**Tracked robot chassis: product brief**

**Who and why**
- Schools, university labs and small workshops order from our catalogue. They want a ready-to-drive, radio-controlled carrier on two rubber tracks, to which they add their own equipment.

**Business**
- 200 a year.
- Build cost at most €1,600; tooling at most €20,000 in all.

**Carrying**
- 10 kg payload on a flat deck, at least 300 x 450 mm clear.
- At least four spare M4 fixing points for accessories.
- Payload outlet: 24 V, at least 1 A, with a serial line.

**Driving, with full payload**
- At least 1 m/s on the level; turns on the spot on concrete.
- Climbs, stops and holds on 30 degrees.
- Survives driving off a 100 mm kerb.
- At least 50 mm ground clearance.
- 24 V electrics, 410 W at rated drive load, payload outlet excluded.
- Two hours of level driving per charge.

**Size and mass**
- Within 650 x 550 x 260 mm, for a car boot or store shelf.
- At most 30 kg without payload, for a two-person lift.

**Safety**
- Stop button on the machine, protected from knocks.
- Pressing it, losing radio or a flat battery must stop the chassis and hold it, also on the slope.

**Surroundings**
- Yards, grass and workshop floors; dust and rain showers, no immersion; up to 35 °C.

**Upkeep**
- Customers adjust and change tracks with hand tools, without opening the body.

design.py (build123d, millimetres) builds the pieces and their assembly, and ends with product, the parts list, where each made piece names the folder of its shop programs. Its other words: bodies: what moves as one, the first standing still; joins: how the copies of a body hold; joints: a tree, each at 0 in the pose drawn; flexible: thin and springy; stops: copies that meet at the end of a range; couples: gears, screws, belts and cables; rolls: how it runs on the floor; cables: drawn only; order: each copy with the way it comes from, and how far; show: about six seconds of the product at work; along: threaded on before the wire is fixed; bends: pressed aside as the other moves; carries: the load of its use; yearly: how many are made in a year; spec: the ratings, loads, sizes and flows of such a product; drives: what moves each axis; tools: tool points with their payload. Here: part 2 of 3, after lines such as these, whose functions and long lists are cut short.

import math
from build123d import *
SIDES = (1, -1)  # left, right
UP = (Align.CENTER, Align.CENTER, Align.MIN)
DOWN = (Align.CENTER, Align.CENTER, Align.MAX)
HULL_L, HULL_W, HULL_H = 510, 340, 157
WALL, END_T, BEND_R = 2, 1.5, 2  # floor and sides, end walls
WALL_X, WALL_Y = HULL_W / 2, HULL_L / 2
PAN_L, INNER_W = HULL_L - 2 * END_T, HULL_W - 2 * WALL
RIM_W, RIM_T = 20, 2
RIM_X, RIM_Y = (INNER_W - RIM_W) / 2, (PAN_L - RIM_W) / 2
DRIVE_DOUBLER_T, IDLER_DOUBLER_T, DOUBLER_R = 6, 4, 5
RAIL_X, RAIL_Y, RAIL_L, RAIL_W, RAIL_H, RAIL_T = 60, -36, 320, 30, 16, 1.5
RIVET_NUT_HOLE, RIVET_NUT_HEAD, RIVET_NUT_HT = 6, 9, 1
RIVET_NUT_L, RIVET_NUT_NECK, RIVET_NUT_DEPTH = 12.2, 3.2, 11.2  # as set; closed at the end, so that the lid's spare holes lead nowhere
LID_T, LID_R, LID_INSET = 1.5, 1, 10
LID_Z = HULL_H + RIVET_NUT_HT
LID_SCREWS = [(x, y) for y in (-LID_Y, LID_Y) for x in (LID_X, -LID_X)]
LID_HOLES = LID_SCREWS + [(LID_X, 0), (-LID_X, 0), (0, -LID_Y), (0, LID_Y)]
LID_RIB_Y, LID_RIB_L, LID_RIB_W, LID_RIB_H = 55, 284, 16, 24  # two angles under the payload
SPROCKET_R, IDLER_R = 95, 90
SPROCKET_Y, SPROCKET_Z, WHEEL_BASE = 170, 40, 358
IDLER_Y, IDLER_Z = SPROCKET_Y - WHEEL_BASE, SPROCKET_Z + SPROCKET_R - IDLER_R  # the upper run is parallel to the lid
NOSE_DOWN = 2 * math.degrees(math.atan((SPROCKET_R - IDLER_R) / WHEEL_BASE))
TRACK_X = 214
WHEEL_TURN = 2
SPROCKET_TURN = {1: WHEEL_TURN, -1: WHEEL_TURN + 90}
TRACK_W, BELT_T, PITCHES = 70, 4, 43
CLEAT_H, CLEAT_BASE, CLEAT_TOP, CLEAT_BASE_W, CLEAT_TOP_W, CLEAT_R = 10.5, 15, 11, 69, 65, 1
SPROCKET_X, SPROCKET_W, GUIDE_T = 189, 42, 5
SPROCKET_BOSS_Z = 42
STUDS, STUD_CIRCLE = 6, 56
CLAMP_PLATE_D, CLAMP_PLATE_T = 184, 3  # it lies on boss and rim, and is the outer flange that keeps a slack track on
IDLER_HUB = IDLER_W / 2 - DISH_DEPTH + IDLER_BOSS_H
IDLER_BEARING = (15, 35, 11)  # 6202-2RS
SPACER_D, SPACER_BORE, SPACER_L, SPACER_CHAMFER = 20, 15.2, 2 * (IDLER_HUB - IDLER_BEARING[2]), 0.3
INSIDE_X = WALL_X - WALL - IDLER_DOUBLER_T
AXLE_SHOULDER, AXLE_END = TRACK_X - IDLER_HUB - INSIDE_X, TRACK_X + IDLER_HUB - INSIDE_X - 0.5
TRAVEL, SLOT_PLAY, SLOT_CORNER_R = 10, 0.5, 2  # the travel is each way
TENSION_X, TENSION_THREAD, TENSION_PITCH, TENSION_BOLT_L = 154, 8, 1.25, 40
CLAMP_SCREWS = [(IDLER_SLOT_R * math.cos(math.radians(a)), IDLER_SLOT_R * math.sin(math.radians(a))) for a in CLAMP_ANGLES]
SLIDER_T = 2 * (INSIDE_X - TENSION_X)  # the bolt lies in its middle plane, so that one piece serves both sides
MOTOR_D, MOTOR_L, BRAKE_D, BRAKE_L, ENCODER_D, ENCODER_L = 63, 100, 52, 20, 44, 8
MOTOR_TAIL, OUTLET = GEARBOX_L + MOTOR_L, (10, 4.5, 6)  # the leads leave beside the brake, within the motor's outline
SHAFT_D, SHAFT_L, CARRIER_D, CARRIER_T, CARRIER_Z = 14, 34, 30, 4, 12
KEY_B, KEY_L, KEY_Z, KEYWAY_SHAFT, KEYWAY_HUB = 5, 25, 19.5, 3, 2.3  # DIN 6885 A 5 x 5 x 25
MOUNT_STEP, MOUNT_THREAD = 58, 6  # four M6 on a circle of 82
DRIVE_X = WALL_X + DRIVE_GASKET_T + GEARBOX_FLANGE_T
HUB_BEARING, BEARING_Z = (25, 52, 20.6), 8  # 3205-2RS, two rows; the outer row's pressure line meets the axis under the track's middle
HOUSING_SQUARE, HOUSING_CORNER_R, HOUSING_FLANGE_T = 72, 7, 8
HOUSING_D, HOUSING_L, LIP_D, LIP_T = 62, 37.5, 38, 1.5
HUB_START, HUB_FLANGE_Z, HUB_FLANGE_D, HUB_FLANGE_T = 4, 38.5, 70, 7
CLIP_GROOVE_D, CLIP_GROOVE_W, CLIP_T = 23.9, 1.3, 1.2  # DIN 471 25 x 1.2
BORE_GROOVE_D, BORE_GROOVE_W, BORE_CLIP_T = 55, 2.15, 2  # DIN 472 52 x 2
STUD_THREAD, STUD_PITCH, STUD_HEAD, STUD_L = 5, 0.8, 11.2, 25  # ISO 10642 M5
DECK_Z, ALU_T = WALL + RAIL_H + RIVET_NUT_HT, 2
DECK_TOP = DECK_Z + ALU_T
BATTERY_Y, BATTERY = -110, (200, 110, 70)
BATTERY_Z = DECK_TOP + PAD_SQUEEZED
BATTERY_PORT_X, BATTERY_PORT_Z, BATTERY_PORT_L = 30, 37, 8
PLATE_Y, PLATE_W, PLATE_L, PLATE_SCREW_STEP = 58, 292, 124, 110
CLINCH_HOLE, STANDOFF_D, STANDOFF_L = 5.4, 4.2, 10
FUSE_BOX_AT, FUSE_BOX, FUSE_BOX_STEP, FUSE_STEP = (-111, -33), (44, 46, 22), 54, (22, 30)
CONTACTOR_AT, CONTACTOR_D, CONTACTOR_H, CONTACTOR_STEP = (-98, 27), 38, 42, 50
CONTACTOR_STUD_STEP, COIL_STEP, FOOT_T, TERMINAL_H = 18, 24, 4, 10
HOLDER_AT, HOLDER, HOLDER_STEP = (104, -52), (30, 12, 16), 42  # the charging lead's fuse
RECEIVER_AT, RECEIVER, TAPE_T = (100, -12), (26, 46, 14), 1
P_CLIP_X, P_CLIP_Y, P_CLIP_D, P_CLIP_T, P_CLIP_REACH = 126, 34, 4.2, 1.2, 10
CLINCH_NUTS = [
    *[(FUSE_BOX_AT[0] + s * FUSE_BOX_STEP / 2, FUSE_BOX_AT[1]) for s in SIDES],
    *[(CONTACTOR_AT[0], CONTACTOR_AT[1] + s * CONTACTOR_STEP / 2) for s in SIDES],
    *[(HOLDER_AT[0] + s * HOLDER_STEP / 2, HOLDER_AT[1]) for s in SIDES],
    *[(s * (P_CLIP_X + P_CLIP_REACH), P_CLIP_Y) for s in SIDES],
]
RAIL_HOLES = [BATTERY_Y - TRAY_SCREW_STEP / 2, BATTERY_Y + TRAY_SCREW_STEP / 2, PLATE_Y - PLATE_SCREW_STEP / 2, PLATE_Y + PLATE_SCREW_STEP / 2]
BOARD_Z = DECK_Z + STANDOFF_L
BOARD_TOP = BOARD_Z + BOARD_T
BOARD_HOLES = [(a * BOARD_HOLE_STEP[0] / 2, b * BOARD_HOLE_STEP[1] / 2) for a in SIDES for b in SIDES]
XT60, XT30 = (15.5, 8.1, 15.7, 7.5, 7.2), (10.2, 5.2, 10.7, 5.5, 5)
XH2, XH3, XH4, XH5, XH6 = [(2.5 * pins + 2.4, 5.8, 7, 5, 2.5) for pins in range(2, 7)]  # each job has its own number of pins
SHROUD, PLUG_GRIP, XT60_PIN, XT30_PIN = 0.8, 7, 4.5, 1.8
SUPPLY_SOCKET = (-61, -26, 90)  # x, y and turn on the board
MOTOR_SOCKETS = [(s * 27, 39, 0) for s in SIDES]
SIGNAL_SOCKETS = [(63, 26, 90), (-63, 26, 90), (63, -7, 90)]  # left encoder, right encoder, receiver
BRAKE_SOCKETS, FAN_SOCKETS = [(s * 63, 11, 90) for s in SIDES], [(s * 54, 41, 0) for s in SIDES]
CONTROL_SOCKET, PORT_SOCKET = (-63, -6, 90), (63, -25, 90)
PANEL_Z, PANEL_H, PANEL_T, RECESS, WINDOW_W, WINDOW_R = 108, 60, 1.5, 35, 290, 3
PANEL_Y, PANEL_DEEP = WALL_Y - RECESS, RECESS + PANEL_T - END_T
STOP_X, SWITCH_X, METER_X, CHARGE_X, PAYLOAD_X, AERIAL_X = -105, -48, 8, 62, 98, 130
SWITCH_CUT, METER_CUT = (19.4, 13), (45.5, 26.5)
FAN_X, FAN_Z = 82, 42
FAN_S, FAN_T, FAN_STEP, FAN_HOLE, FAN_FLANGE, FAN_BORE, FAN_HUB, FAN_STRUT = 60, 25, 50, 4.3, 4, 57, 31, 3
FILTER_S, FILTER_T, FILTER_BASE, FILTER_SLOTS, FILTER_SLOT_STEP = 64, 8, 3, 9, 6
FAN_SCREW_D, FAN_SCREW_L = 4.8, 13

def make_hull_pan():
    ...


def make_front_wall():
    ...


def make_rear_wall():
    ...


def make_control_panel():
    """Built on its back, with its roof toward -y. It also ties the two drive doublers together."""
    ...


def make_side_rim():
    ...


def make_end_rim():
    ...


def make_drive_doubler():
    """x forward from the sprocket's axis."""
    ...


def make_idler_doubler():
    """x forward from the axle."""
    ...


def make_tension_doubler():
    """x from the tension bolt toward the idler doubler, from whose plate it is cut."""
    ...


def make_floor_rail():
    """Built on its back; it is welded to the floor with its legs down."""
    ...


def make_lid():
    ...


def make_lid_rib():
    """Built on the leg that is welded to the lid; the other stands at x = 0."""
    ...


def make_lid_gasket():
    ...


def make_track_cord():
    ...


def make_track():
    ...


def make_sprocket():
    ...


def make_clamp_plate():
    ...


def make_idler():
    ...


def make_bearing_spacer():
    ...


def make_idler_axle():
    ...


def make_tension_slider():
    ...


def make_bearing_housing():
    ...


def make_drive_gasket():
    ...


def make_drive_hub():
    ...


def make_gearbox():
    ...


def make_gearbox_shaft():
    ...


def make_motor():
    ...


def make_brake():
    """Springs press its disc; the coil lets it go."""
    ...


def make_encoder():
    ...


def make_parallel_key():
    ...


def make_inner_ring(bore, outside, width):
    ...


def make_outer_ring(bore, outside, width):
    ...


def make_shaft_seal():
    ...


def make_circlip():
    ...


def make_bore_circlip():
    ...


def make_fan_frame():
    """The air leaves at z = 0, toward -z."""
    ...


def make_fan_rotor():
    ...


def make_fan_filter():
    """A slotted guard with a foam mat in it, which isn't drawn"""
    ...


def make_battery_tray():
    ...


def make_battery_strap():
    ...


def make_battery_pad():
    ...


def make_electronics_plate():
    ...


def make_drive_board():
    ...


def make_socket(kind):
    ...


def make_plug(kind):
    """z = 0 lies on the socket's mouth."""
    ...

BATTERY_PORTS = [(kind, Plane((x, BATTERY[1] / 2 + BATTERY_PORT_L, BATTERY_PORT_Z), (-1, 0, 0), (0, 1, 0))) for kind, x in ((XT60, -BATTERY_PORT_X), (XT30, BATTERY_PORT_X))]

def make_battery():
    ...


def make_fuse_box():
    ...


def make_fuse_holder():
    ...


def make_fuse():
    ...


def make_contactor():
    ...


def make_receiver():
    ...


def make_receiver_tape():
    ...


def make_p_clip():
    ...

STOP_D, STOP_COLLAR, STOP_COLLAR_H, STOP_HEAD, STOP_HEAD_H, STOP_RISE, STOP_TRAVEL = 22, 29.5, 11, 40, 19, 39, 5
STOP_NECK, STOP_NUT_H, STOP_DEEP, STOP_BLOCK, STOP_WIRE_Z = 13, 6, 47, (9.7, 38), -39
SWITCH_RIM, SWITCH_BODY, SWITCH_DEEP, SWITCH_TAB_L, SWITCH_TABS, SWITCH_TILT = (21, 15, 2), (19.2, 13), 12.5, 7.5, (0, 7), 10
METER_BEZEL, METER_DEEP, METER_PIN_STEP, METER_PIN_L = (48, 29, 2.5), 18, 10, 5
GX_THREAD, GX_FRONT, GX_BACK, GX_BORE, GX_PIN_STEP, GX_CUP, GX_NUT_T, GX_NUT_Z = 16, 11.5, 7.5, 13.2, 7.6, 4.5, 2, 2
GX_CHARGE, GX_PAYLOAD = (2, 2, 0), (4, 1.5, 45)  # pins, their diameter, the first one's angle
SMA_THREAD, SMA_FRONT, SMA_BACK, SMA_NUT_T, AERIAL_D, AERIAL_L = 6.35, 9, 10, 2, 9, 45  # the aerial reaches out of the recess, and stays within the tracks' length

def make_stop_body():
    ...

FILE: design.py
def make_stop_head():
    with BuildPart() as head:
        with Locations((0, 0, STOP_RISE)):
            Cylinder(STOP_HEAD / 2, STOP_HEAD_H, align=DOWN)
        fillet(head.edges().group_by(Axis.Z)[-1], STOP_HEAD_H / 2)
        fillet(head.edges().group_by(Axis.Z)[0], 1.5)
        with Locations((0, 0, STOP_COLLAR_H - 0.8)):
            Cylinder(0.41 * STOP_D, STOP_RISE - STOP_COLLAR_H - 2, align=UP)
    return head.part


def make_stop_nut():
    with BuildPart() as nut:
        with BuildSketch(Plane.XY.offset(-PANEL_T)):
            Circle(14.5)
            with PolarLocations(14.5, 12):
                Circle(1.45, mode=Mode.SUBTRACT)
            Circle(STOP_D / 2, mode=Mode.SUBTRACT)
        extrude(amount=-STOP_NUT_H)
    return nut.part


def make_stop_contacts():
    with BuildPart() as contacts:
        with BuildSketch(Plane.XY.offset(-STOP_NECK)):
            RectangleRounded(STOP_COLLAR, STOP_COLLAR, 2)
        extrude(amount=-6)
        with Locations((0, 0, -STOP_DEEP)):
            Box(*STOP_BLOCK, STOP_DEEP - STOP_NECK - 6, align=UP)
            with GridLocations(0, STOP_BLOCK[1] - 10, 1, 2):  # sunk terminal screws
                Cylinder(3.25, 6, mode=Mode.SUBTRACT)
                with Locations((0, 0, 2.2)):
                    Cylinder(2.75, 2.4)
                with Locations((0, 0, 1)):
                    Box(5.5, 1, 1.6, mode=Mode.SUBTRACT)
        with Locations((0, 0, STOP_WIRE_Z)):
            with GridLocations(0, STOP_BLOCK[1], 1, 2):
                Box(4.5, 12, 4.5, mode=Mode.SUBTRACT)
    return contacts.part


def snap_body(cut, deep):
    """The body of a snap-in panel part, with a wedge at each end that catches behind the panel."""
    end = cut[0] / 2 - 0.2
    with BuildPart() as body:
        Box(cut[0] - 0.3, cut[1] - 0.3, deep, align=DOWN)
        with BuildSketch(Plane.XZ):
            Polygon((end, -PANEL_T), (end, -0.65 * deep), (end + 0.75, -PANEL_T - 0.1), align=None)
            mirror(about=Plane.YZ)
        extrude(amount=0.22 * cut[1], both=True)
    return body.part


def make_switch_housing():
    with BuildPart() as housing:
        Box(*SWITCH_RIM, align=UP)
        fillet(housing.edges().filter_by(Axis.Z), 1)
        add(snap_body(SWITCH_BODY, SWITCH_DEEP))
        with Locations((0, 0, -4.6)):
            Box(SWITCH_BODY[0] - 2.3, SWITCH_BODY[1] - 1.7, SWITCH_DEEP, align=UP, mode=Mode.SUBTRACT)
        with Locations(Location((0, 0, SWITCH_RIM[2] / 2), (90, 0, 0))):
            Cylinder(0.65, SWITCH_BODY[1] - 0.8, mode=Mode.SUBTRACT)
        with Locations(*[(x, 0, -SWITCH_DEEP) for x in SWITCH_TABS]):
            Box(0.8, 4.8, SWITCH_TAB_L, align=DOWN)
    return housing.part


def make_switch_rocker():
    """In its off position."""
    r, slope, dip = SWITCH_BODY[0] / 2 - 1.3, math.tan(math.radians(SWITCH_TILT)), 1.3
    pivot = Plane(Location((0, 0, SWITCH_RIM[2] / 2), (0, -SWITCH_TILT, 0)) * Rot(X=90))
    with BuildPart() as rocker:
        with BuildSketch(pivot):
            Circle(r)
            Polygon((0, dip), (-r, dip + r * slope), (-r, -2), (r, -2), (r, dip + r * slope), align=None, mode=Mode.INTERSECT)
        extrude(amount=SWITCH_BODY[1] / 2 - 1, both=True)
        with Locations(pivot):
            Cylinder(0.6, SWITCH_BODY[1] - 0.9)
    return rocker.part


def make_voltmeter():
    with BuildPart() as meter:
        Box(*METER_BEZEL, align=UP)
        chamfer(meter.edges().group_by(Axis.Z)[-1], 1)
        with Locations((0, 0, METER_BEZEL[2])):  # window
            Box(METER_BEZEL[0] - 10, METER_BEZEL[1] - 10, 1, mode=Mode.SUBTRACT)
        add(snap_body(METER_CUT, METER_DEEP))
        with Locations((0, 0, -METER_DEEP)):
            with GridLocations(METER_PIN_STEP, 0, 2, 1):
                Box(0.8, 2.8, METER_PIN_L, align=DOWN)
    return meter.part


def make_gx_shell():
    """The pieces of the charging and payload sockets have z = 0 on the panel's inner face."""
    with BuildPart() as shell:
        Cylinder(GX_THREAD / 2, GX_FRONT, align=UP)
        chamfer(shell.edges().group_by(Axis.Z)[-1], 0.4)
        Cylinder(GX_THREAD / 2, GX_BACK, align=DOWN)
        Cylinder(9.5, 2.5, align=DOWN)
        Hole(GX_BORE / 2)
        with Locations((0, GX_BORE / 2)):  # slot for the plug's key
            Box(2.2, 1.2, GX_FRONT, align=UP, mode=Mode.SUBTRACT)
    return shell.part


def make_gx_insert(poles, pin, angle):
    with BuildPart() as insert:
        with Locations((0, 0, 1)):
            Cylinder(GX_BORE / 2, GX_BACK + 1, align=DOWN)
        with PolarLocations(GX_PIN_STEP / 2, poles, angle):
            Hole(pin / 2)
    return insert.part


def make_gx_pins(poles, pin, angle):
    with BuildPart() as pins:
        with Locations((0, 0, -GX_BACK - GX_CUP)):
            with PolarLocations(GX_PIN_STEP / 2, poles, angle):
                Cylinder(pin / 2, GX_CUP + GX_BACK + GX_FRONT - 2, align=UP)
                Cylinder(0.32 * pin, GX_CUP - 0.5, align=UP, mode=Mode.SUBTRACT)  # solder cups
        chamfer(pins.edges().group_by(Axis.Z)[-1], 0.2 * pin)
    return pins.part


def make_panel_nut(thread, flats, height, seat=0):
    with BuildPart() as nut:
        with BuildSketch(Plane.XY.offset(seat)):
            RegularPolygon(flats / 2, 6, major_radius=False)
            Circle(thread / 2, mode=Mode.SUBTRACT)
        extrude(amount=height)
    return nut.part


def make_socket_cap():
    with BuildPart() as cap:
        with Locations((0, 0, GX_NUT_T)):
            Cylinder(GX_THREAD / 2 + 2, GX_FRONT - GX_NUT_T, align=UP)
            fillet(cap.edges().group_by(Axis.Z)[-1], 1.5)
            Cylinder(GX_THREAD / 2 - 0.15, GX_FRONT - PANEL_T - GX_NUT_T, align=UP, mode=Mode.SUBTRACT)
    return cap.part


def make_aerial_jack():
    with BuildPart() as jack:
        with BuildSketch(Plane.XY.offset(-PANEL_T)):
            RegularPolygon(4, 6, major_radius=False)
        extrude(amount=-SMA_NUT_T)
        with Locations((0, 0, -PANEL_T)):
            Cylinder(SMA_THREAD / 2, SMA_FRONT + PANEL_T, align=UP)
            Cylinder(2, SMA_BACK, align=DOWN)
    return jack.part


def make_aerial():
    with BuildPart() as aerial:
        with Locations((0, 0, SMA_NUT_T + 2)):
            Cone(AERIAL_D / 2, AERIAL_D / 2 - 1, AERIAL_L, align=UP)
            fillet(aerial.edges().group_by(Axis.Z)[-1], 2)
            Cylinder(SMA_THREAD / 2, SMA_FRONT - SMA_NUT_T - 2, align=UP, mode=Mode.SUBTRACT)
    return aerial.part


# ---------------------------------------------------------------- fasteners

CAP_HEADS = {3: (5.5, 2.5), 4: (7, 3), 6: (10, 5)}  # ISO 4762: head, key
WASHER_M4, WASHER_M5, WASHER_M12 = (4.3, 9, 0.8), (5.3, 10, 1), (13, 24, 2.5)  # ISO 7089
LARGE_WASHER, CLAMP_WASHER, SPRING_WASHER = (8.4, 24, 2), (6.4, 18, 1.6), (8.4, 14.8, 2)  # ISO 7093 M8 and M6, DIN 127 pressed flat


def shank(d, length):
    with BuildPart() as rod:
        Cylinder(d / 2, length, align=DOWN)
        chamfer(rod.edges().group_by(Axis.Z)[0], min(0.12 * d, 0.6))
    return rod.part


def hexagon(flats, height):
    """A head or nut with its corners turned off."""
    with BuildPart() as head:
        Cylinder(flats * 0.58, height, align=UP)
        chamfer(head.edges().filter_by(GeomType.CIRCLE), flats * 0.075)
        with BuildSketch():
            RegularPolygon(flats / 2, 6, major_radius=False)
        extrude(amount=height, mode=Mode.INTERSECT)
    return head.part


def make_cap_screw(d, length):
    head, key = CAP_HEADS[d]
    with BuildPart() as screw:
        Cylinder(head / 2, d, align=UP)
        chamfer(screw.edges().group_by(Axis.Z)[-1], d / 10)
        add(shank(d, length))
        with BuildSketch(Plane.XY.offset(d)):
            RegularPolygon(key / 2, 6, major_radius=False)
        extrude(amount=-0.55 * d, mode=Mode.SUBTRACT)
    return screw.part


def make_stud():
    with BuildPart() as screw:
        Cone(STUD_THREAD / 2, STUD_HEAD / 2, (STUD_HEAD - STUD_THREAD) / 2, align=DOWN)
        add(shank(STUD_THREAD, STUD_L))
        with BuildSketch():
            RegularPolygon(1.5, 6, major_radius=False)
        extrude(amount=-2.2, mode=Mode.SUBTRACT)
    return screw.part


def make_fan_screw():
    with BuildPart() as screw:
        Cylinder(4.55, 4, align=UP)
        fillet(screw.edges().group_by(Axis.Z)[-1], 1.6)
        with Locations((0, 0, 4)):  # cross recess
            with PolarLocations(0, 2, angular_range=180):
                Box(5, 1, 2.4, align=DOWN, mode=Mode.SUBTRACT)
        Cylinder(FAN_SCREW_D / 2, FAN_SCREW_L, align=DOWN)
        chamfer(screw.edges().group_by(Axis.Z)[0], 3.8, 1.9, reference=screw.faces().sort_by(Axis.Z)[1])
    return screw.part


def make_m8_bolt(length):
    with BuildPart() as bolt:
        add(hexagon(13, 5.3))
        add(shank(8, length))
    return bolt.part


def make_nut(d, flats, height, collar=0):
    with BuildPart() as nut:
        add(hexagon(flats, height))
        if collar:
            with Locations((0, 0, height)):
                Cone(0.47 * flats, 0.4 * flats, collar, align=UP)
        Hole(d / 2)
    return nut.part


def make_washer(bore, outside, thickness):
    with BuildPart() as washer:
        Cylinder(outside / 2, thickness, align=UP)
        Hole(bore / 2)
    return washer.part


def make_spring_washer():
    _, outside, thickness = SPRING_WASHER
    with BuildPart() as washer:
        add(make_washer(*SPRING_WASHER))
        with Locations(Location((outside / 2, 0, thickness / 2), (30, 0, 0))):
            Box(outside / 2, 0.5, 4 * thickness, mode=Mode.SUBTRACT)
    return washer.part


def make_rivet_nut():
    with BuildPart() as nut:
        Cylinder(RIVET_NUT_HEAD / 2, RIVET_NUT_HT, align=UP)
        add(shank(RIVET_NUT_HOLE - 0.1, RIVET_NUT_L))
        Hole(2, RIVET_NUT_DEPTH)
        Hole(2.35, RIVET_NUT_NECK)  # the folded neck; its bulge behind the sheet isn't drawn
    return nut.part


def make_clinch_nut():
    with BuildPart() as nut:
        Cylinder(3.95, 2, align=UP)
        Cylinder(CLINCH_HOLE / 2, 0.9, align=DOWN)
        Hole(2)
    return nut.part


def make_standoff():
    with BuildPart() as standoff:
        Cylinder(STANDOFF_D / 2, STANDOFF_L, align=UP)
        Hole(1.5)
    return standoff.part


# ---------------------------------------------------------------- places

STANCE = Pos(0, SPROCKET_Y, SPROCKET_R + BELT_T + CLEAT_H) * Rot(X=NOSE_DOWN) * Pos(0, -SPROCKET_Y, -SPROCKET_Z)  # the lower runs lie on the floor
OVER = Rot(Y=180)


def at(x, y, z, turn=0):
    return STANCE * Pos(x, y, z) * Rot(Z=turn)


def outward(s, x, y, z, turn=0):
    """z points out of side s and y up."""
    return STANCE * Plane((s * x, y, z), (0, s, 0), (s, 0, 0)).location * Rot(Z=-s * turn)


def on_drive(s, x):
    return outward(s, x, SPROCKET_Y, SPROCKET_Z)


def on_sprocket(s, x):
    return outward(s, x, SPROCKET_Y, SPROCKET_Z, SPROCKET_TURN[s])


def on_axle(s, x, turn=0):
    return outward(s, x, IDLER_Y, IDLER_Z, turn)


def along_wall(s, x, thickness, y, z):
    """For a plate that serves both sides, with its outer face at x: its own x points forward and y up."""
    return STANCE * Plane((x if s > 0 else thickness - x, y, z), (0, -1, 0), (-1, 0, 0)).location


def forward(x, y, z):
    """z points to the front and y up."""
    return STANCE * Plane((x, y, z), (1, 0, 0), (0, -1, 0)).location


def rearward(x, y, z, turn=0):
    """z points to the rear and y down."""
    return STANCE * Plane((x, y, z), (1, 0, 0), (0, 1, 0)).location * Rot(Z=turn)


def on_panel(x, turn=0):
    return rearward(x, PANEL_Y, PANEL_Z, turn)


def on_plate(x, y, z, turn=0):
    return at(x, PLATE_Y + y, z, turn)


def on_board(place, height=0):
    return on_plate(*place[:2], BOARD_TOP + height, place[2])


def point(x, y, z):
    return [round(v, 3) for v in at(x, y, z).position]


def way(x, y, z):
    return [round(v, 6) for v in Vector(x, y, z).normalized().rotate(Axis.X, NOSE_DOWN)]


if __name__ == "__main__":
    side_rim, end_rim, rail = make_side_rim(), make_end_rim(), make_floor_rail()
    drive_doubler, idler_doubler, tension_doubler = make_drive_doubler(), make_idler_doubler(), make_tension_doubler()
    track, cord, sprocket, clamp_plate, idler = make_track(), make_track_cord(), make_sprocket(), make_clamp_plate(), make_idler()
    axle, spacer, slider, housing, hub = make_idler_axle(), make_bearing_spacer(), make_tension_slider(), make_bearing_housing(), make_drive_hub()
    gearbox, shaft, motor, brake, encoder, key = make_gearbox(), make_gearbox_shaft(), make_motor(), make_brake(), make_encoder(), make_parallel_key()
    hub_inner, hub_outer = make_inner_ring(*HUB_BEARING), make_outer_ring(*HUB_BEARING)
    idler_inner, idler_outer = make_inner_ring(*IDLER_BEARING), make_outer_ring(*IDLER_BEARING)
    seal, circlip, bore_circlip, drive_gasket, stud = make_shaft_seal(), make_circlip(), make_bore_circlip(), make_drive_gasket(), make_stud()
    lid_rib, strap, fuse, p_clip, gx_shell, gx_nut, gx_cap = make_lid_rib(), make_battery_strap(), make_fuse(), make_p_clip(), make_gx_shell(), make_panel_nut(GX_THREAD, 18, GX_NUT_T, GX_NUT_Z), make_socket_cap()
    fan_frame, fan_rotor, fan_filter, fan_screw = make_fan_frame(), make_fan_rotor(), make_fan_filter(), make_fan_screw()
    xt60_plug, xt30_plug, xh2_plug, xh3_plug, xh4_plug = [make_plug(kind) for kind in (XT60, XT30, XH2, XH3, XH4)]
    xt30_socket, xh2_socket, xh3_socket, xh4_socket = [make_socket(kind) for kind in (XT30, XH2, XH3, XH4)]
    m3x6, m4x10, m4x12, m4x14, m6x20, m6x25 = [make_cap_screw(*size) for size in ((3, 6), (4, 10), (4, 12), (4, 14), (6, 20), (6, 25))]
    end_bolt, tension_bolt = make_m8_bolt(20), make_m8_bolt(TENSION_BOLT_L)
    m5_nut, lock_nut = make_nut(5, 8, 4.7, 1.5), make_nut(12, 18, 10.8, 3.6)
    m4_washer, m5_washer, m12_washer, large_washer, clamp_washer = [make_washer(*size) for size in (WASHER_M4, WASHER_M5, WASHER_M12, LARGE_WASHER, CLAMP_WASHER)]
    spring_washer, rivet_nut, clinch_nut, standoff = make_spring_washer(), make_rivet_nut(), make_clinch_nut(), make_standoff()

    idler_bearings = [on_axle(s, TRACK_X + z) for s in SIDES for z in (-IDLER_HUB, SPACER_L / 2)]
    clamp_seats = [outward(s, WALL_X, IDLER_Y - ahead, IDLER_Z + above) for s in SIDES for ahead, above in CLAMP_SCREWS]
    fans, filters = [rearward(s * FAN_X, PAN_L / 2 - FAN_T, FAN_Z, -90 * s) for s in SIDES], [rearward(s * FAN_X, WALL_Y, FAN_Z) for s in SIDES]
    stud_ring, mount_square = PolarLocations(STUD_CIRCLE / 2, STUDS).locations, GridLocations(MOUNT_STEP, MOUNT_STEP, 2, 2).locations
    clamp_x = SPROCKET_X + SPROCKET_BOSS_Z + CLAMP_PLATE_T
    rail_nuts = [(s * RAIL_X, y) for y in RAIL_HOLES for s in SIDES]
    deck_seats = [at(x, y, DECK_TOP + ALU_T) for x, y in rail_nuts[:4]] + [at(x, y, DECK_TOP) for x, y in rail_nuts[4:]]
    lid_seats = [at(x, y, LID_Z + LID_T) for x, y in LID_SCREWS]
    unit_seats = [on_plate(x, y, DECK_TOP + FOOT_T) for x, y in CLINCH_NUTS[:-2]] + [on_plate(x, y, DECK_TOP + 2 * P_CLIP_T) for x, y in CLINCH_NUTS[-2:]]
    battery_place, fuse_top = at(0, BATTERY_Y, BATTERY_Z), DECK_TOP + FUSE_BOX[2]
    charge_place, payload_place = [on_panel(x) * Pos(Z=-PANEL_T) for x in (CHARGE_X, PAYLOAD_X)]

    assembly = Compound(children=[
        at(0, 0, 0) * make_hull_pan(),  # Hull pan-1
        forward(0, END_T - WALL_Y, 0) * make_front_wall(),  # Front wall-1
        forward(0, WALL_Y, 0) * make_rear_wall(),  # Rear wall-1
        on_panel(0) * Pos(Z=-PANEL_T) * make_control_panel(),  # Control panel-1
        *[at(s * RIM_X, 0, HULL_H - RIM_T, 90 - 90 * s) * side_rim for s in SIDES],  # Side rim
        *[at(0, s * RIM_Y, HULL_H - RIM_T, 90 - 90 * s) * end_rim for s in SIDES],  # End rim
        *[along_wall(s, INNER_W / 2, DRIVE_DOUBLER_T, SPROCKET_Y, SPROCKET_Z) * drive_doubler for s in SIDES],  # Drive doubler
        *[along_wall(s, INNER_W / 2, IDLER_DOUBLER_T, IDLER_Y, IDLER_Z) * idler_doubler for s in SIDES],  # Idler doubler
        *[forward(s * TENSION_X, IDLER_DOUBLER_T - PAN_L / 2, IDLER_Z) * Rot(Z=90 - 90 * s) * tension_doubler for s in SIDES],  # Tension doubler
        *[at(s * RAIL_X, RAIL_Y, WALL + RAIL_H) * OVER * rail for s in SIDES],  # Floor rail
        *[at(x, y, HULL_H) * rivet_nut for x, y in LID_HOLES],  # Rivet nut
        *[at(x, y, WALL + RAIL_H) * rivet_nut for x, y in rail_nuts],  # Rivet nut
        at(0, 0, HULL_H) * make_lid_gasket(),  # Lid gasket-1
        at(0, 0, LID_Z) * make_lid(),  # Lid-1
        *[at(0, s * LID_RIB_Y, LID_Z, 90 * s) * OVER * lid_rib for s in SIDES],  # Lid rib
        *[seat * m4_washer for seat in lid_seats],  # Lid washer
        *[seat * Pos(Z=WASHER_M4[2]) * m4x12 for seat in lid_seats],  # Lid screw
        *[on_drive(1, s * TRACK_X) * track for s in SIDES],  # Track
        *[on_drive(1, s * TRACK_X) * cord for s in SIDES],  # Track cord
        *[on_drive(s, WALL_X) * drive_gasket for s in SIDES],  # Drive gasket
        *[on_drive(s, DRIVE_X) * gearbox for s in SIDES],  # Gearbox
        *[on_drive(s, DRIVE_X) * motor for s in SIDES],  # Motor
        *[on_drive(s, DRIVE_X) * brake for s in SIDES],  # Brake
        *[on_drive(s, DRIVE_X) * encoder for s in SIDES],  # Encoder
        *[on_sprocket(s, DRIVE_X) * shaft for s in SIDES],  # Gearbox shaft
        *[on_sprocket(s, DRIVE_X + KEY_Z) * Pos(X=SHAFT_D / 2 - KEYWAY_SHAFT) * Rot(Y=90) * key for s in SIDES],  # Parallel key
        *[on_drive(s, DRIVE_X) * housing for s in SIDES],  # Bearing housing
        *[on_drive(s, DRIVE_X + HOUSING_FLANGE_T) * corner * m6x25 for s in SIDES for corner in mount_square],  # Housing screw
        *[on_sprocket(s, DRIVE_X + BEARING_Z) * hub_inner for s in SIDES],  # Hub bearing inner ring
        *[on_drive(s, DRIVE_X + BEARING_Z) * hub_outer for s in SIDES],  # Hub bearing outer ring
        *[on_drive(s, DRIVE_X + BEARING_Z - BORE_CLIP_T) * bore_circlip for s in SIDES],  # Bore circlip
        *[on_drive(s, DRIVE_X + HOUSING_L - LIP_T) * OVER * seal for s in SIDES],  # Shaft seal
        *[on_sprocket(s, DRIVE_X) * hub for s in SIDES],  # Drive hub
        *[on_sprocket(s, DRIVE_X + BEARING_Z - CLIP_T) * circlip for s in SIDES],  # Circlip
        *[on_sprocket(s, DRIVE_X + HUB_FLANGE_Z) * spot * OVER * stud for s in SIDES for spot in stud_ring],  # Wheel stud
        *[on_sprocket(s, SPROCKET_X) * sprocket for s in SIDES],  # Sprocket
        *[on_sprocket(s, SPROCKET_X + SPROCKET_BOSS_Z) * clamp_plate for s in SIDES],  # Clamp plate
        *[on_sprocket(s, clamp_x) * spot * m5_washer for s in SIDES for spot in stud_ring],  # Wheel washer
        *[on_sprocket(s, clamp_x + WASHER_M5[2]) * spot * m5_nut for s in SIDES for spot in stud_ring],  # Wheel nut
        *[on_axle(s, INSIDE_X) * axle for s in SIDES],  # Idler axle
        *[along_wall(s, INSIDE_X, SLIDER_T, IDLER_Y, IDLER_Z) * slider for s in SIDES],  # Tension slider
        *[on_axle(s, INSIDE_X - SLIDER_T) * OVER * m12_washer for s in SIDES],  # Axle washer
        *[on_axle(s, INSIDE_X - SLIDER_T - WASHER_M12[2]) * OVER * lock_nut for s in SIDES],  # Axle lock nut
        *[forward(s * TENSION_X, -WALL_Y, IDLER_Z) * tension_bolt for s in SIDES],  # Tension bolt
        *[seat * clamp_washer for seat in clamp_seats],  # Clamp washer
        *[seat * Pos(Z=CLAMP_WASHER[2]) * m6x20 for seat in clamp_seats],  # Clamp screw
        *[on_axle(s, TRACK_X, WHEEL_TURN) * idler for s in SIDES],  # Idler
        *[place * idler_inner for place in idler_bearings],  # Idler bearing inner ring
        *[place * idler_outer for place in idler_bearings],  # Idler bearing outer ring
        *[on_axle(s, TRACK_X) * spacer for s in SIDES],  # Bearing spacer
        *[on_axle(s, TRACK_X + IDLER_HUB) * large_washer for s in SIDES],  # Large washer
        *[on_axle(s, TRACK_X + IDLER_HUB + LARGE_WASHER[2], 90 - 90 * s) * spring_washer for s in SIDES],  # Spring washer
        *[on_axle(s, TRACK_X + IDLER_HUB + LARGE_WASHER[2] + SPRING_WASHER[2]) * end_bolt for s in SIDES],  # Idler bolt
        at(0, BATTERY_Y, DECK_Z) * make_battery_tray(),  # Battery tray-1
        at(0, BATTERY_Y, DECK_TOP) * make_battery_pad(),  # Battery pad-1
        battery_place * make_battery(),  # Battery-1
        *[at(s * RAIL_X, BATTERY_Y, DECK_TOP) * strap for s in SIDES],  # Battery strap
        on_plate(0, 0, DECK_Z) * make_electronics_plate(),  # Electronics plate-1
        *[seat * m4_washer for seat in deck_seats],  # Deck washer
        *[seat * Pos(Z=WASHER_M4[2]) * m4x14 for seat in deck_seats[:4]],  # Strap screw
        *[seat * Pos(Z=WASHER_M4[2]) * m4x12 for seat in deck_seats[4:]],  # Deck screw
        *[on_plate(x, y, DECK_Z) * OVER * clinch_nut for x, y in CLINCH_NUTS],  # Clinch nut
        *[on_plate(x, y, DECK_Z) * standoff for x, y in BOARD_HOLES],  # Standoff
        on_plate(0, 0, BOARD_Z) * make_drive_board(),  # Drive board-1
        *[on_plate(x, y, BOARD_TOP) * m3x6 for x, y in BOARD_HOLES],  # Board screw
        on_board(SUPPLY_SOCKET) * make_socket(XT60),  # Supply socket-1
        *[on_board(place) * xt30_socket for place in MOTOR_SOCKETS],  # Motor socket
        *[on_board(place) * xh4_socket for place in SIGNAL_SOCKETS],  # Signal socket
        *[on_board(place) * xh3_socket for place in BRAKE_SOCKETS],  # Brake socket
        *[on_board(place) * xh2_socket for place in FAN_SOCKETS],  # Fan socket
        on_board(CONTROL_SOCKET) * make_socket(XH5),  # Control socket-1
        on_board(PORT_SOCKET) * make_socket(XH6),  # Port socket-1
        on_board(SUPPLY_SOCKET, XT60[2]) * xt60_plug,  # XT60 plug-1
        battery_place * BATTERY_PORTS[0][1].location * xt60_plug,  # XT60 plug-2
        *[on_board(place, XT30[2]) * xt30_plug for place in MOTOR_SOCKETS],  # XT30 plug
        battery_place * BATTERY_PORTS[1][1].location * xt30_plug,  # XT30 plug-3
        *[on_board(place, XH4[2]) * xh4_plug for place in SIGNAL_SOCKETS],  # Signal plug
        *[on_board(place, XH3[2]) * xh3_plug for place in BRAKE_SOCKETS],  # Brake plug
        *[on_board(place, XH2[2]) * xh2_plug for place in FAN_SOCKETS],  # Fan plug
        on_board(CONTROL_SOCKET, XH5[2]) * make_plug(XH5),  # Control plug-1
        on_board(PORT_SOCKET, XH6[2]) * make_plug(XH6),  # Port plug-1
        on_plate(*FUSE_BOX_AT, DECK_TOP) * make_fuse_box(),  # Fuse box-1
        on_plate(*FUSE_BOX_AT, fuse_top) * Pos(X=FUSE_STEP[0] / 2) * fuse,  # Main fuse-1
        on_plate(*FUSE_BOX_AT, fuse_top) * Pos(X=-FUSE_STEP[0] / 2) * fuse,  # Control fuse-1
        on_plate(*HOLDER_AT, DECK_TOP) * make_fuse_holder(),  # Fuse holder-1
        on_plate(*HOLDER_AT, DECK_TOP + HOLDER[2]) * fuse,  # Charging fuse-1
        on_plate(*CONTACTOR_AT, DECK_TOP) * make_contactor(),  # Contactor-1
        *[on_plate(s * P_CLIP_X, P_CLIP_Y, DECK_TOP, 90 - 90 * s) * p_clip for s in SIDES],  # Cable clip
        *[seat * m4x10 for seat in unit_seats],  # Unit screw
        on_plate(*RECEIVER_AT, DECK_TOP) * make_receiver_tape(),  # Receiver tape-1
        on_plate(*RECEIVER_AT, DECK_TOP + TAPE_T) * make_receiver(),  # Receiver-1
        on_panel(STOP_X, 90) * make_stop_body(),  # Stop button body-1
        on_panel(STOP_X, 90) * make_stop_head(),  # Stop button head-1
        on_panel(STOP_X, 90) * make_stop_nut(),  # Stop button nut-1
        on_panel(STOP_X, 90) * make_stop_contacts(),  # Stop button contacts-1
        on_panel(SWITCH_X) * make_switch_housing(),  # Main switch housing-1
        on_panel(SWITCH_X) * make_switch_rocker(),  # Main switch rocker-1
        on_panel(METER_X) * make_voltmeter(),  # Voltmeter-1
        charge_place * gx_shell,  # Charging socket-1
        charge_place * make_gx_insert(*GX_CHARGE),  # Charging socket insert-1
        charge_place * make_gx_pins(*GX_CHARGE),  # Charging socket pins-1
        charge_place * Pos(Z=PANEL_T - GX_NUT_Z) * gx_nut,  # Charging socket nut-1
        payload_place * gx_shell,  # Payload socket-1
        payload_place * make_gx_insert(*GX_PAYLOAD),  # Payload socket insert-1
        payload_place * make_gx_pins(*GX_PAYLOAD),  # Payload socket pins-1
        payload_place * Pos(Z=PANEL_T - GX_NUT_Z) * gx_nut,  # Payload socket nut-1
        *[on_panel(x) * gx_cap for x in (CHARGE_X, PAYLOAD_X)],  # Socket cap
        on_panel(AERIAL_X) * make_aerial_jack(),  # Aerial jack-1
        on_panel(AERIAL_X) * make_panel_nut(SMA_THREAD, 8, SMA_NUT_T),  # Aerial jack nut-1
        on_panel(AERIAL_X) * make_aerial(),  # Aerial-1
        *[place * fan_frame for place in fans],  # Fan frame

        *[place * Pos(Z=(FAN_T + FAN_STRUT) / 2) * fan_rotor for place in fans],  # Fan rotor
        *[place * fan_filter for place in filters],  # Fan filter
        *[place * Pos(Z=FILTER_BASE) * corner * fan_screw for place in filters for corner in GridLocations(FAN_STEP, FAN_STEP, 2, 2).locations],  # Fan screw
    ])


# ---------------------------------------------------------------- product


def copies(piece, first, last=None):
    return [f"{piece}-{n}" for n in range(first, (last or first) + 1)]


def of_side(n, *pieces, each=1):
    """The copies of these pieces on side n: 1 left, 2 right."""
    return [name for piece in pieces for name in copies(piece, (n - 1) * each + 1, n * each)]


def made(folder, material, finish):
    return {"folder": folder, "material": material, "finish": finish}


def bought(name, material, finish, grams, *threads):
    return {"bought": name, "material": material, "finish": finish, "grams": grams, **({"threads": list(threads)} if threads else {})}


def thread(male, d, pitch, z0, z1, x=0, y=0):
    return {"male": male, "d": d, "pitch": pitch, "from": [x, y, z0], "to": [x, y, z1]}


def put(names, direction, travel):
    return {"put": [names] if isinstance(names, str) else names, "from": way(*direction), "travel": travel}


def lower(names, *moves):
    """Lowered into the hull; the moves lead from its place to under the opening."""
    path = [list(Vector(move).rotate(Axis.X, NOSE_DOWN)) for move in (*moves, (0, 0, HULL_H))]
    return {"put": [names] if isinstance(names, str) else names, "path": path}


def lead(d, colour, *corners):
    """A wire inside the hull along these corners, each bent to four diameters' radius."""
    spots = [Vector(c) for c in corners]
    ways = [(b - a).normalized() for a, b in zip(spots, spots[1:])]
    through = [(spots[0], ways[0])]
    for spot, before, after in zip(spots[1:], ways, ways[1:]):
        back = 4 * d * math.tan(math.radians(before.get_angle(after)) / 2)
        through += [(spot - before * back, before), (spot + after * back, after)]
    through.append((spots[-1], ways[-1]))
    return {"d": d, "finish": f"{colour} plastic", "through": [["hull", point(*p), way(*w)] for p, w in through]}


def harness():
    power, motor_wire, thin, control, fine, signal, port, coax = 4, 3.2, 2, 1.6, 1.3, 3, 5, 1.8  # outer diameters: 4, 2.5, 0.75, 0.33 and 0.14 mm2, three or four fine cores, 4 x 0.34 mm2, RG178
    port_y, port_z = BATTERY_Y + BATTERY[1] / 2 + BATTERY_PORT_L + PLUG_GRIP, BATTERY_Z + BATTERY_PORT_Z
    box_x, box_y, box_top = FUSE_BOX_AT[0], PLATE_Y + FUSE_BOX_AT[1], DECK_TOP + FUSE_BOX[2]
    plus_x, minus_x, in_y, out_y = box_x - FUSE_STEP[0] / 2, box_x + FUSE_STEP[0] / 2, box_y - FUSE_STEP[1] / 2, box_y + FUSE_STEP[1] / 2
    lug_z, stud_z = box_top + 4, box_top + TERMINAL_H
    k_x, k_y, k_top = CONTACTOR_AT[0], PLATE_Y + CONTACTOR_AT[1], DECK_TOP + CONTACTOR_H + TERMINAL_H
    a1, a2 = k_y - CONTACTOR_STUD_STEP / 2, k_y + CONTACTOR_STUD_STEP / 2
    j_x, j_y, j_top = SUPPLY_SOCKET[0], PLATE_Y + SUPPLY_SOCKET[1], BOARD_TOP + XT60[2] + PLUG_GRIP
    clip_y, clip_z, high = PLATE_Y + P_CLIP_Y, DECK_TOP + P_CLIP_T + P_CLIP_D / 2, 92
    tab_y, meter_y, stop_y = PANEL_Y - SWITCH_DEEP - SWITCH_TAB_L, PANEL_Y - METER_DEEP - METER_PIN_L, PANEL_Y + STOP_WIRE_Z
    stop_in, stop_out, cup_y = STOP_X + STOP_BLOCK[1] / 2 - 5, STOP_X - STOP_BLOCK[1] / 2 + 5, PANEL_Y - PANEL_T - GX_BACK - GX_CUP
    rx_x, rx_y, rx_z = RECEIVER_AT[0], PLATE_Y + RECEIVER_AT[1], DECK_TOP + TAPE_T + RECEIVER[2] / 2
    h_x, h_y, h_z = HOLDER_AT[0], PLATE_Y + HOLDER_AT[1], DECK_TOP + 0.75 * HOLDER[2]

    def past_clip(x, z=clip_z):
        """Through a cable clip and up over the gearbox."""
        return [(x, clip_y - 16, z), (x, clip_y + 16, z), (x, clip_y + 36, high)]

    def down_to(socket, z, pin=0):
        """From this height into a JST plug, so many pins from its middle."""
        x, y = socket[0], PLATE_Y + socket[1] + pin * XH4[4]
        return [(x, y, z), (x, y, BOARD_TOP + XH4[2] + PLUG_GRIP)]

    b_plus, b_minus = -BATTERY_PORT_X - XT60[4] / 2, -BATTERY_PORT_X + XT60[4] / 2
    wires = [
        lead(power, "red", (b_plus, port_y, port_z), (b_plus, -22, port_z), (plus_x, -22, lug_z), (plus_x, in_y - 4, lug_z)),
        lead(power, "black", (b_minus, port_y, port_z), (b_minus, -13, port_z), (minus_x, -13, lug_z), (minus_x, in_y - 4, lug_z)),
        lead(power, "red", (minus_x, out_y, stud_z), (minus_x, out_y, high), (k_x, a1, high), (k_x, a1, k_top)),
        lead(power, "red", (k_x, a2, k_top), (k_x, a2, high), (j_x, j_y + XT60[4] / 2, high), (j_x, j_y + XT60[4] / 2, j_top)),
        lead(power, "black", (minus_x, in_y, stud_z), (minus_x, in_y, 76), (j_x, j_y - XT60[4] / 2, 76), (j_x, j_y - XT60[4] / 2, j_top)),
        lead(thin, "red", (plus_x, out_y + 4, lug_z), (plus_x, out_y + 14, lug_z), *past_clip(thin / 2 - P_CLIP_X), (thin / 2 - P_CLIP_X, 160, high), (SWITCH_X + SWITCH_TABS[1], 160, high), (SWITCH_X + SWITCH_TABS[1], 184, PANEL_Z), (SWITCH_X + SWITCH_TABS[1], tab_y, PANEL_Z)),
        lead(thin, "yellow", (SWITCH_X, tab_y, PANEL_Z - 1.2), (SWITCH_X, stop_y, PANEL_Z - 1.2), (stop_in, stop_y, PANEL_Z - 1.2)),
        lead(thin, "yellow", (SWITCH_X, tab_y, PANEL_Z + 1.2), (SWITCH_X, tab_y - 10, PANEL_Z + 1.2), (SWITCH_X + 20, tab_y - 20, PANEL_Z + 12), (METER_X - METER_PIN_STEP / 2, tab_y - 20, PANEL_Z), (METER_X - METER_PIN_STEP / 2, meter_y, PANEL_Z)),
        lead(control, "yellow", (stop_in, stop_y, PANEL_Z + 1.2), (CONTROL_SOCKET[0], stop_y, PANEL_Z + 1.2), *down_to(CONTROL_SOCKET, PANEL_Z + 1.2, -2)),
        lead(control, "orange", (stop_out, stop_y, PANEL_Z), (-140, stop_y, PANEL_Z), (-140, 120, PANEL_Z), *down_to(CONTROL_SOCKET, PANEL_Z - 4, -1)),
        lead(control, "orange", (k_x + COIL_STEP / 2, k_y, k_top), (k_x + COIL_STEP / 2, k_y, 82), *down_to(CONTROL_SOCKET, 82, 1)),
        lead(control, "blue", (k_x - COIL_STEP / 2, k_y, k_top), (k_x - COIL_STEP / 2, k_y, 86), (-74, k_y, 86), *down_to(CONTROL_SOCKET, 86, 2)),
        lead(thin, "black", (minus_x - 4.6, in_y, lug_z), (box_x - 2, in_y, lug_z + 2), (box_x - 14, in_y + 4, 70), (-136, 45, 70), *past_clip(-thin / 2 - P_CLIP_X), (-thin / 2 - P_CLIP_X, 152, high - 6), (METER_X + METER_PIN_STEP / 2, 152, high - 6), (METER_X + METER_PIN_STEP / 2, 180, PANEL_Z), (METER_X + METER_PIN_STEP / 2, meter_y, PANEL_Z)),
        lead(signal, "grey", (rx_x, rx_y, rx_z + RECEIVER[2] / 2), (rx_x, rx_y, 66), *down_to(SIGNAL_SOCKETS[2], 66)),
        lead(coax, "brown", (rx_x, rx_y + RECEIVER[1] / 2, rx_z), (rx_x, clip_y + 8, rx_z), (AERIAL_X, clip_y + 30, PANEL_Z), (AERIAL_X, PANEL_Y - PANEL_T - SMA_BACK, PANEL_Z)),
        lead(port, "grey", (PAYLOAD_X, cup_y, PANEL_Z), (PAYLOAD_X, 120, PANEL_Z), *down_to(PORT_SOCKET, PANEL_Z)),
    ]
    for k, colour in ((1, "red"), (-1, "black")):
        x, run, pin = BATTERY_PORT_X - k * XT30[4] / 2, P_CLIP_X + k * thin / 2, CHARGE_X + k * GX_PIN_STEP / 2
        from_pack = [(x, port_y, port_z), (x, -20 + 2 * k, port_z)]
        to_socket = [*past_clip(run), (run, 165 + 2 * k, high), (pin, 165 + 2 * k, high), (pin, 190, PANEL_Z), (pin, cup_y, PANEL_Z)]
        if colour == "red":  # through the charging fuse
            wires.append(lead(thin, colour, *from_pack, (68, -18, port_z), (68, h_y, h_z), (h_x - HOLDER[0] / 2, h_y, h_z)))
            wires.append(lead(thin, colour, (h_x + HOLDER[0] / 2, h_y, h_z), (138, h_y, h_z), (138, 40, h_z), *to_socket))
        else:
            wires.append(lead(thin, colour, *from_pack, (run, -22, port_z), (run, 20, port_z), *to_socket))
        for s, (x, y, _) in zip(SIDES, MOTOR_SOCKETS):
            start, end, over = (s * (DRIVE_X - MOTOR_TAIL - OUTLET[2] / 2), SPROCKET_Y + 2.5 * k), (x + k * XT30[4] / 2, PLATE_Y + y), high + 4 + 2 * k
            wires.append(lead(motor_wire, colour, (*start, SPROCKET_Z + (MOTOR_D + BRAKE_D) / 4 + OUTLET[1] / 2), (*start, over), (*end, over), (*end, BOARD_TOP + XT30[2] + PLUG_GRIP)))
    for s, encoder_socket, brake_socket, fan_socket in zip(SIDES, SIGNAL_SOCKETS, BRAKE_SOCKETS, FAN_SOCKETS):
        coil, cap = s * (DRIVE_X - MOTOR_TAIL - 0.6 * BRAKE_L), s * (DRIVE_X - MOTOR_TAIL - BRAKE_L - ENCODER_L / 2)
        fan_x, fan_y = s * (FAN_X - FAN_S / 2), PAN_L / 2 - FAN_T + FAN_STRUT / 2
        wires += [
            lead(signal, "grey", (cap, SPROCKET_Y - ENCODER_D / 2, SPROCKET_Z), (cap, 130, SPROCKET_Z), (encoder_socket[0], 110, 66), *down_to(encoder_socket, 66)),
            lead(signal, "blue", (coil, SPROCKET_Y, SPROCKET_Z + BRAKE_D / 2), (coil, SPROCKET_Y, 79), (coil, 140, 79), (brake_socket[0], 105, 79), *down_to(brake_socket, 79)),
        ]
        for k, colour in ((1, "red"), (-1, "black")):
            bend_x, pin = s * 40 + k * fine / 2, (fan_socket[0] + k * XH2[4] / 2, fan_socket[1])
            wires.append(lead(fine, colour, (fan_x, fan_y, FAN_Z + s * k * fine / 2), (bend_x, fan_y, FAN_Z + s * k * fine / 2), (bend_x, 200, 75), (pin[0], 140, 75), *down_to(pin, 75)))
    return wires


BLACK, ABOVE, BELOW, FRONT, REAR = "#26292e gloss paint", (0, 0, 1), (0, 0, -1), (0, -1, 0), (0, 1, 0)
GEAR_MOTOR = "planetary gear motor 63 mm, 24 V 150 W, 25:1, 120 rpm, 10.5 N m, 70 mm flange, with power-off brake 0.6 N m 6 W, thermal switch and Hall encoder"
HUB_BALL_BEARING = "double-row angular contact ball bearing 3205-2RS, 25 x 52 x 20.6, C0 15 kN"
FAN = "axial fan 60 x 60 x 25, 12 V 2 W, 38 m3/h"
STOP_BUTTON = "emergency stop button 22 mm, 40 mm head, twist release, 1 NC, IP65"
MAIN_SWITCH = "rectangular rocker switch 21 x 15, cut-out 19.2 x 13, 1-pole, 10 A, sealed IP65 with panel gasket"
GX_SOCKET = "GX aviation connector, 16 mm panel socket, 2 pins, 125 V, 7 A"
GX_PAYLOAD_SOCKET = "GX aviation connector, 16 mm panel socket, 4 pins, 125 V, 5 A"
SMA_JACK = "SMA bulkhead jack with RG178 lead"
RATED_TORQUE, PEAK_TORQUE, SPROCKET_RPM, TRACK_PULL = 10.5, 20, 120, 600  # N m, N m, 1/min, N of both runs together
NAMED_SIDES = ((1, 1, "left"), (2, -1, "right"))

bodies, joints, stops, couples, drives, joins = {"hull": ["Hull pan-1"]}, [], [], [], [], []
hull_steps, fan_steps, drive_steps, idler_steps, wheel_steps = [], [], [], [], []
for n, s, side in NAMED_SIDES:
    out, inward, turn = (s, 0, 0), (-s, 0, 0), math.radians(SPROCKET_TURN[s])
    hub_in, hub_out = of_side(n, "Hub bearing inner ring", "Hub bearing outer ring")
    (c_in, d_in), (c_out, d_out) = of_side(n, "Idler bearing inner ring", each=2), of_side(n, "Idler bearing outer ring", each=2)
    bodies[f"{side} sprocket"] = of_side(n, "Sprocket", "Drive hub", "Gearbox shaft", "Parallel key", "Circlip", "Clamp plate") + of_side(n, "Wheel stud", "Wheel washer", "Wheel nut", each=STUDS) + [hub_in]
    bodies[f"{side} slider"] = of_side(n, "Tension slider", "Idler axle", "Axle washer", "Axle lock nut", "Bearing spacer", "Large washer", "Spring washer", "Idler bolt") + of_side(n, "Clamp washer", "Clamp screw", each=2) + [c_in, d_in]
    bodies[f"{side} idler"] = [f"Idler-{n}", c_out, d_out]
    bodies[f"{side} tension bolt"] = [f"Tension bolt-{n}"]
    turns = 360 * TRAVEL / TENSION_PITCH
    joints += [
        {"name": f"{side} sprocket", "type": "hinge", "on": "hull", "moves": f"{side} sprocket", "at": point(s * TRACK_X, SPROCKET_Y, SPROCKET_Z), "axis": [1, 0, 0]},
        # Set from outside with the two clamp screws eased a quarter turn: the bolt draws the slider forward, and the track draws it back and keeps the bolt's head on the front wall.
        # The forward half is take-up, of which a new track allows none
        {"name": f"{side} tension", "type": "slide", "on": "hull", "moves": f"{side} slider", "at": point(s * INSIDE_X, IDLER_Y, IDLER_Z), "axis": way(*FRONT), "range": [-TRAVEL, TRAVEL], "holds_by": [f"Tension slider-{n}", f"Idler doubler-{n}"]},
        {"name": f"{side} tension bolt", "type": "hinge", "on": "hull", "moves": f"{side} tension bolt", "at": point(s * TENSION_X, -WALL_Y, IDLER_Z), "axis": way(*REAR), "range": [-turns, turns]},
        {"name": f"{side} idler", "type": "hinge", "on": f"{side} slider", "moves": f"{side} idler", "at": point(s * TRACK_X, IDLER_Y, IDLER_Z), "axis": [1, 0, 0]},
    ]
    stops += [{"joint": f"{side} tension", "at": end, "between": [f"Idler axle-{n}", f"Idler doubler-{n}"]} for end in (-TRAVEL, TRAVEL)]
    couples += [
        {"follows": f"{side} idler", "drive": f"{side} sprocket", "between": [f"Idler-{n}", f"Sprocket-{n}"], "belt": f"Track-{n}"},
        {"follows": f"{side} tension", "drive": f"{side} tension bolt", "ratio": TENSION_PITCH / 360, "between": [f"Tension slider-{n}", f"Tension bolt-{n}"]},
    ]
    drives.append({"joint": f"{side} sprocket", "by": [f"Gearbox-{n}", f"Gearbox shaft-{n}"], "rated": RATED_TORQUE, "peak": PEAK_TORQUE, "speed": SPROCKET_RPM * 6, "brake": True})
    joins += [[f"{piece}-{n}", "Hull pan-1", "weld"] for piece in ("Drive doubler", "Idler doubler", "Floor rail", "Side rim")]  # MIG, stitched
    joins += [[f"End rim-{n}", ("Rear wall-1", "Front wall-1")[n - 1], "weld"], [f"Side rim-{n}", "Front wall-1", "weld"], [f"Side rim-{n}", "Rear wall-1", "weld"]]
    joins += [[f"Idler doubler-{n}", "Front wall-1", "weld"], [f"Drive doubler-{n}", "Control panel-1", "weld"]]
    joins += [[f"Tension doubler-{n}", piece, "weld"] for piece in (f"Idler doubler-{n}", "Front wall-1")]  # butt welded from the front and ground flush, then stitched to the wall
    joins += [[f"Lid rib-{n}", "Lid-1", "weld"]]  # spot welds, sanded flat before coating
    joins += [[f"Shaft seal-{n}", f"Bearing housing-{n}", "press"], [hub_in, f"Drive hub-{n}", "press"]] + [[ring, f"Idler-{n}", "press"] for ring in (c_out, d_out)]
    joins += [[f"Circlip-{n}", f"Drive hub-{n}", "snap"], [f"Bore circlip-{n}", f"Bearing housing-{n}", "snap"], [f"Drive gasket-{n}", "Hull pan-1", "glue"]]  # self-adhesive
    joins += [[f"Parallel key-{n}", f"Gearbox shaft-{n}", "press"], [f"Track-{n}", f"Track cord-{n}", "overmould"]]
    hull_steps.append(lower(of_side(n, "Drive doubler", "Idler doubler"), (-s * 10, 0, 0)))
    fan_steps += [lower(of_side(n, "Fan frame", "Fan rotor"), (0, -80, 0)), put(f"Fan filter-{n}", REAR, 20), put(of_side(n, "Fan screw", each=4), REAR, 25)]
    drive_steps += [
        put(f"Drive gasket-{n}", out, 20),
        {"group": f"{side} motor", "steps": [{"put": of_side(n, "Gearbox", "Motor", "Brake", "Encoder", "Gearbox shaft")}, put(f"Parallel key-{n}", (0, s * math.cos(turn), -s * math.sin(turn)), 20)]},
        put(f"@{side} motor", out, DRIVE_X),  # leads first; it lies in the wall's hole by itself
        {"group": f"{side} hub", "steps": [{"put": [f"Drive hub-{n}"]}, put(of_side(n, "Wheel stud", each=STUDS), inward, 80)]},  # with thread locker
        {"group": f"{side} cartridge", "steps": [
            {"put": [f"Bearing housing-{n}"]}, put(f"Shaft seal-{n}", inward, 45), put([hub_in, hub_out], inward, 35), put(f"Bore circlip-{n}", inward, 15),
            put(f"@{side} hub", out, 45), put(f"Circlip-{n}", inward, 15),
        ]},
        put(f"@{side} cartridge", out, 45),
        put(of_side(n, "Housing screw", each=4), out, 90),  # with thread sealant, crosswise
    ]
    idler_steps += [
        {"group": f"{side} axle", "steps": [{"put": [f"Tension slider-{n}"]}, put(f"Idler axle-{n}", out, 50), *[put(name, inward, 30) for name in of_side(n, "Axle washer", "Axle lock nut")]]},
        lower(f"@{side} axle", (-s * (AXLE_END + 2), 0, 0), (0, 0, 20), (-s * 20, 20, 0)),
        *[put(of_side(n, piece, each=2), out, 30) for piece in ("Clamp washer", "Clamp screw")],
        put(f"Tension bolt-{n}", FRONT, 55),
    ]
    wheel_steps += [
        put(f"Sprocket-{n}", out, 70),
        {"group": f"{side} idler and track", "steps": [
            {"put": [f"Idler-{n}"]}, put([c_in, c_out], inward, 30), put(f"Bearing spacer-{n}", out, 55), put([d_in, d_out], out, 30),
            *[{"put": [name], "in_place": "wound"} for name in of_side(n, "Track cord", "Track")],
        ]},
        put(f"@{side} idler and track", out, 80),  # onto the slackened axle, and into the sprocket's open gaps
        *[put(name, out, 40) for name in of_side(n, "Large washer", "Spring washer", "Idler bolt")],
        put(f"Clamp plate-{n}", out, 25),  # it shuts the gaps behind the track
        *[put(of_side(n, piece, each=STUDS), out, 25) for piece in ("Wheel washer", "Wheel nut")],
    ]

bodies["stop button"], bodies["rocker"] = ["Stop button head-1"], ["Main switch rocker-1"]
joints += [
    {"name": "stop button", "type": "slide", "on": "hull", "moves": "stop button", "at": point(STOP_X, PANEL_Y + STOP_RISE, PANEL_Z), "axis": way(*FRONT), "range": [0, STOP_TRAVEL], "holds_by": ["Stop button head-1", "Stop button body-1"]},
    {"name": "main switch", "type": "hinge", "on": "hull", "moves": "rocker", "at": point(SWITCH_X, PANEL_Y + SWITCH_RIM[2] / 2, PANEL_Z), "axis": way(*BELOW), "range": [0, 2 * SWITCH_TILT], "holds_by": ["Main switch rocker-1", "Main switch housing-1"]},
]
rivet_seats = ["Side rim-1", "Side rim-2"] * 3 + ["End rim-2", "End rim-1"] + ["Floor rail-1", "Floor rail-2"] * 4
plugged = [("XT60 plug-1", "Supply socket-1"), *zip(copies("XT30 plug", 1, 2), copies("Motor socket", 1, 2))]
plugged += [(f"{job} plug-{k + 1}", f"{job} socket-{k + 1}") for job, count in (("Signal", 3), ("Brake", 2), ("Fan", 2), ("Control", 1), ("Port", 1)) for k in range(count)]
joins += [
    ["Front wall-1", "Hull pan-1", "weld"], ["Rear wall-1", "Hull pan-1", "weld"],  # seams ground flush before coating
    ["Control panel-1", "Rear wall-1", "weld"], ["Control panel-1", "Hull pan-1", "weld"],
    *[[nut, seat, "crimp"] for nut, seat in zip(copies("Rivet nut", 1, 16), rivet_seats)],
    *[[name, "Electronics plate-1", "press"] for name in copies("Clinch nut", 1, len(CLINCH_NUTS)) + copies("Standoff", 1, 4)],
    *[[socket, "Drive board-1", "solder"] for _, socket in plugged],
    *[[plug, socket, "press"] for plug, socket in plugged + [("XT60 plug-2", "Battery-1"), ("XT30 plug-3", "Battery-1")]],
    ["Main fuse-1", "Fuse box-1", "press"], ["Control fuse-1", "Fuse box-1", "press"], ["Charging fuse-1", "Fuse holder-1", "press"],
    ["Socket cap-1", "Charging socket-1", "press"], ["Charging socket insert-1", "Charging socket-1", "press"],
    ["Socket cap-2", "Payload socket-1", "press"], ["Payload socket insert-1", "Payload socket-1", "press"],
    ["Main switch housing-1", "Control panel-1", "snap"], ["Voltmeter-1", "Control panel-1", "snap"],
    ["Lid gasket-1", "Side rim-1", "glue"], ["Battery pad-1", "Battery tray-1", "glue"],  # self-adhesive foam
    ["Receiver tape-1", "Electronics plate-1", "glue"], ["Receiver-1", "Receiver tape-1", "glue"],
]

product = {
    "name": "Rubber-tracked robot chassis",
    "yearly": 200,
    "pieces": {
        "Hull pan": made("hull_pan", "steel DC01", BLACK),
        "Front wall": made("front_wall", "steel DC01", BLACK),
        "Rear wall": made("rear_wall", "steel DC01", BLACK),
        "Control panel": made("control_panel", "steel DC01", BLACK),
        "Side rim": made("side_rim", "mild steel S235", BLACK),
        "End rim": made("end_rim", "mild steel S235", BLACK),
        "Drive doubler": {**made("drive_doubler", "mild steel S235", BLACK), "threads": [thread(False, MOUNT_THREAD, 1, 0, DRIVE_DOUBLER_T, a * MOUNT_STEP / 2, b * MOUNT_STEP / 2) for a in SIDES for b in SIDES]},
        "Idler doubler": made("idler_doubler", "mild steel S235", BLACK),
        "Tension doubler": made("tension_doubler", "mild steel S235", BLACK),
        "Floor rail": made("floor_rail", "steel DC01", BLACK),
        "Lid": made("lid", "steel DC01", BLACK),
        "Lid rib": made("lid_rib", "steel DC01", BLACK),
        "Drive gasket": made("drive_gasket", "card", "dark grey card"),
        "Lid gasket": made("lid_gasket", "foam", "black rubber"),
        "Track": made("track", "rubber NR", "#38393c rubber"),
        "Sprocket": made("sprocket", "PA6", "#2b2c30 plastic"),
        "Clamp plate": made("clamp_plate", "aluminium 5052-H32", "#2b2c30 paint"),
        "Drive hub": made("drive_hub", "steel C45", "blackened steel"),
        "Bearing housing": made("bearing_housing", "aluminium 6061-T6", "black anodised aluminium"),
        "Idler": made("idler", "PA6", "#2b2c30 plastic"),
        "Idler axle": made("idler_axle", "steel C45", "zinc steel"),
        "Bearing spacer": made("bearing_spacer", "free-cutting steel 11SMnPb30", "zinc steel"),
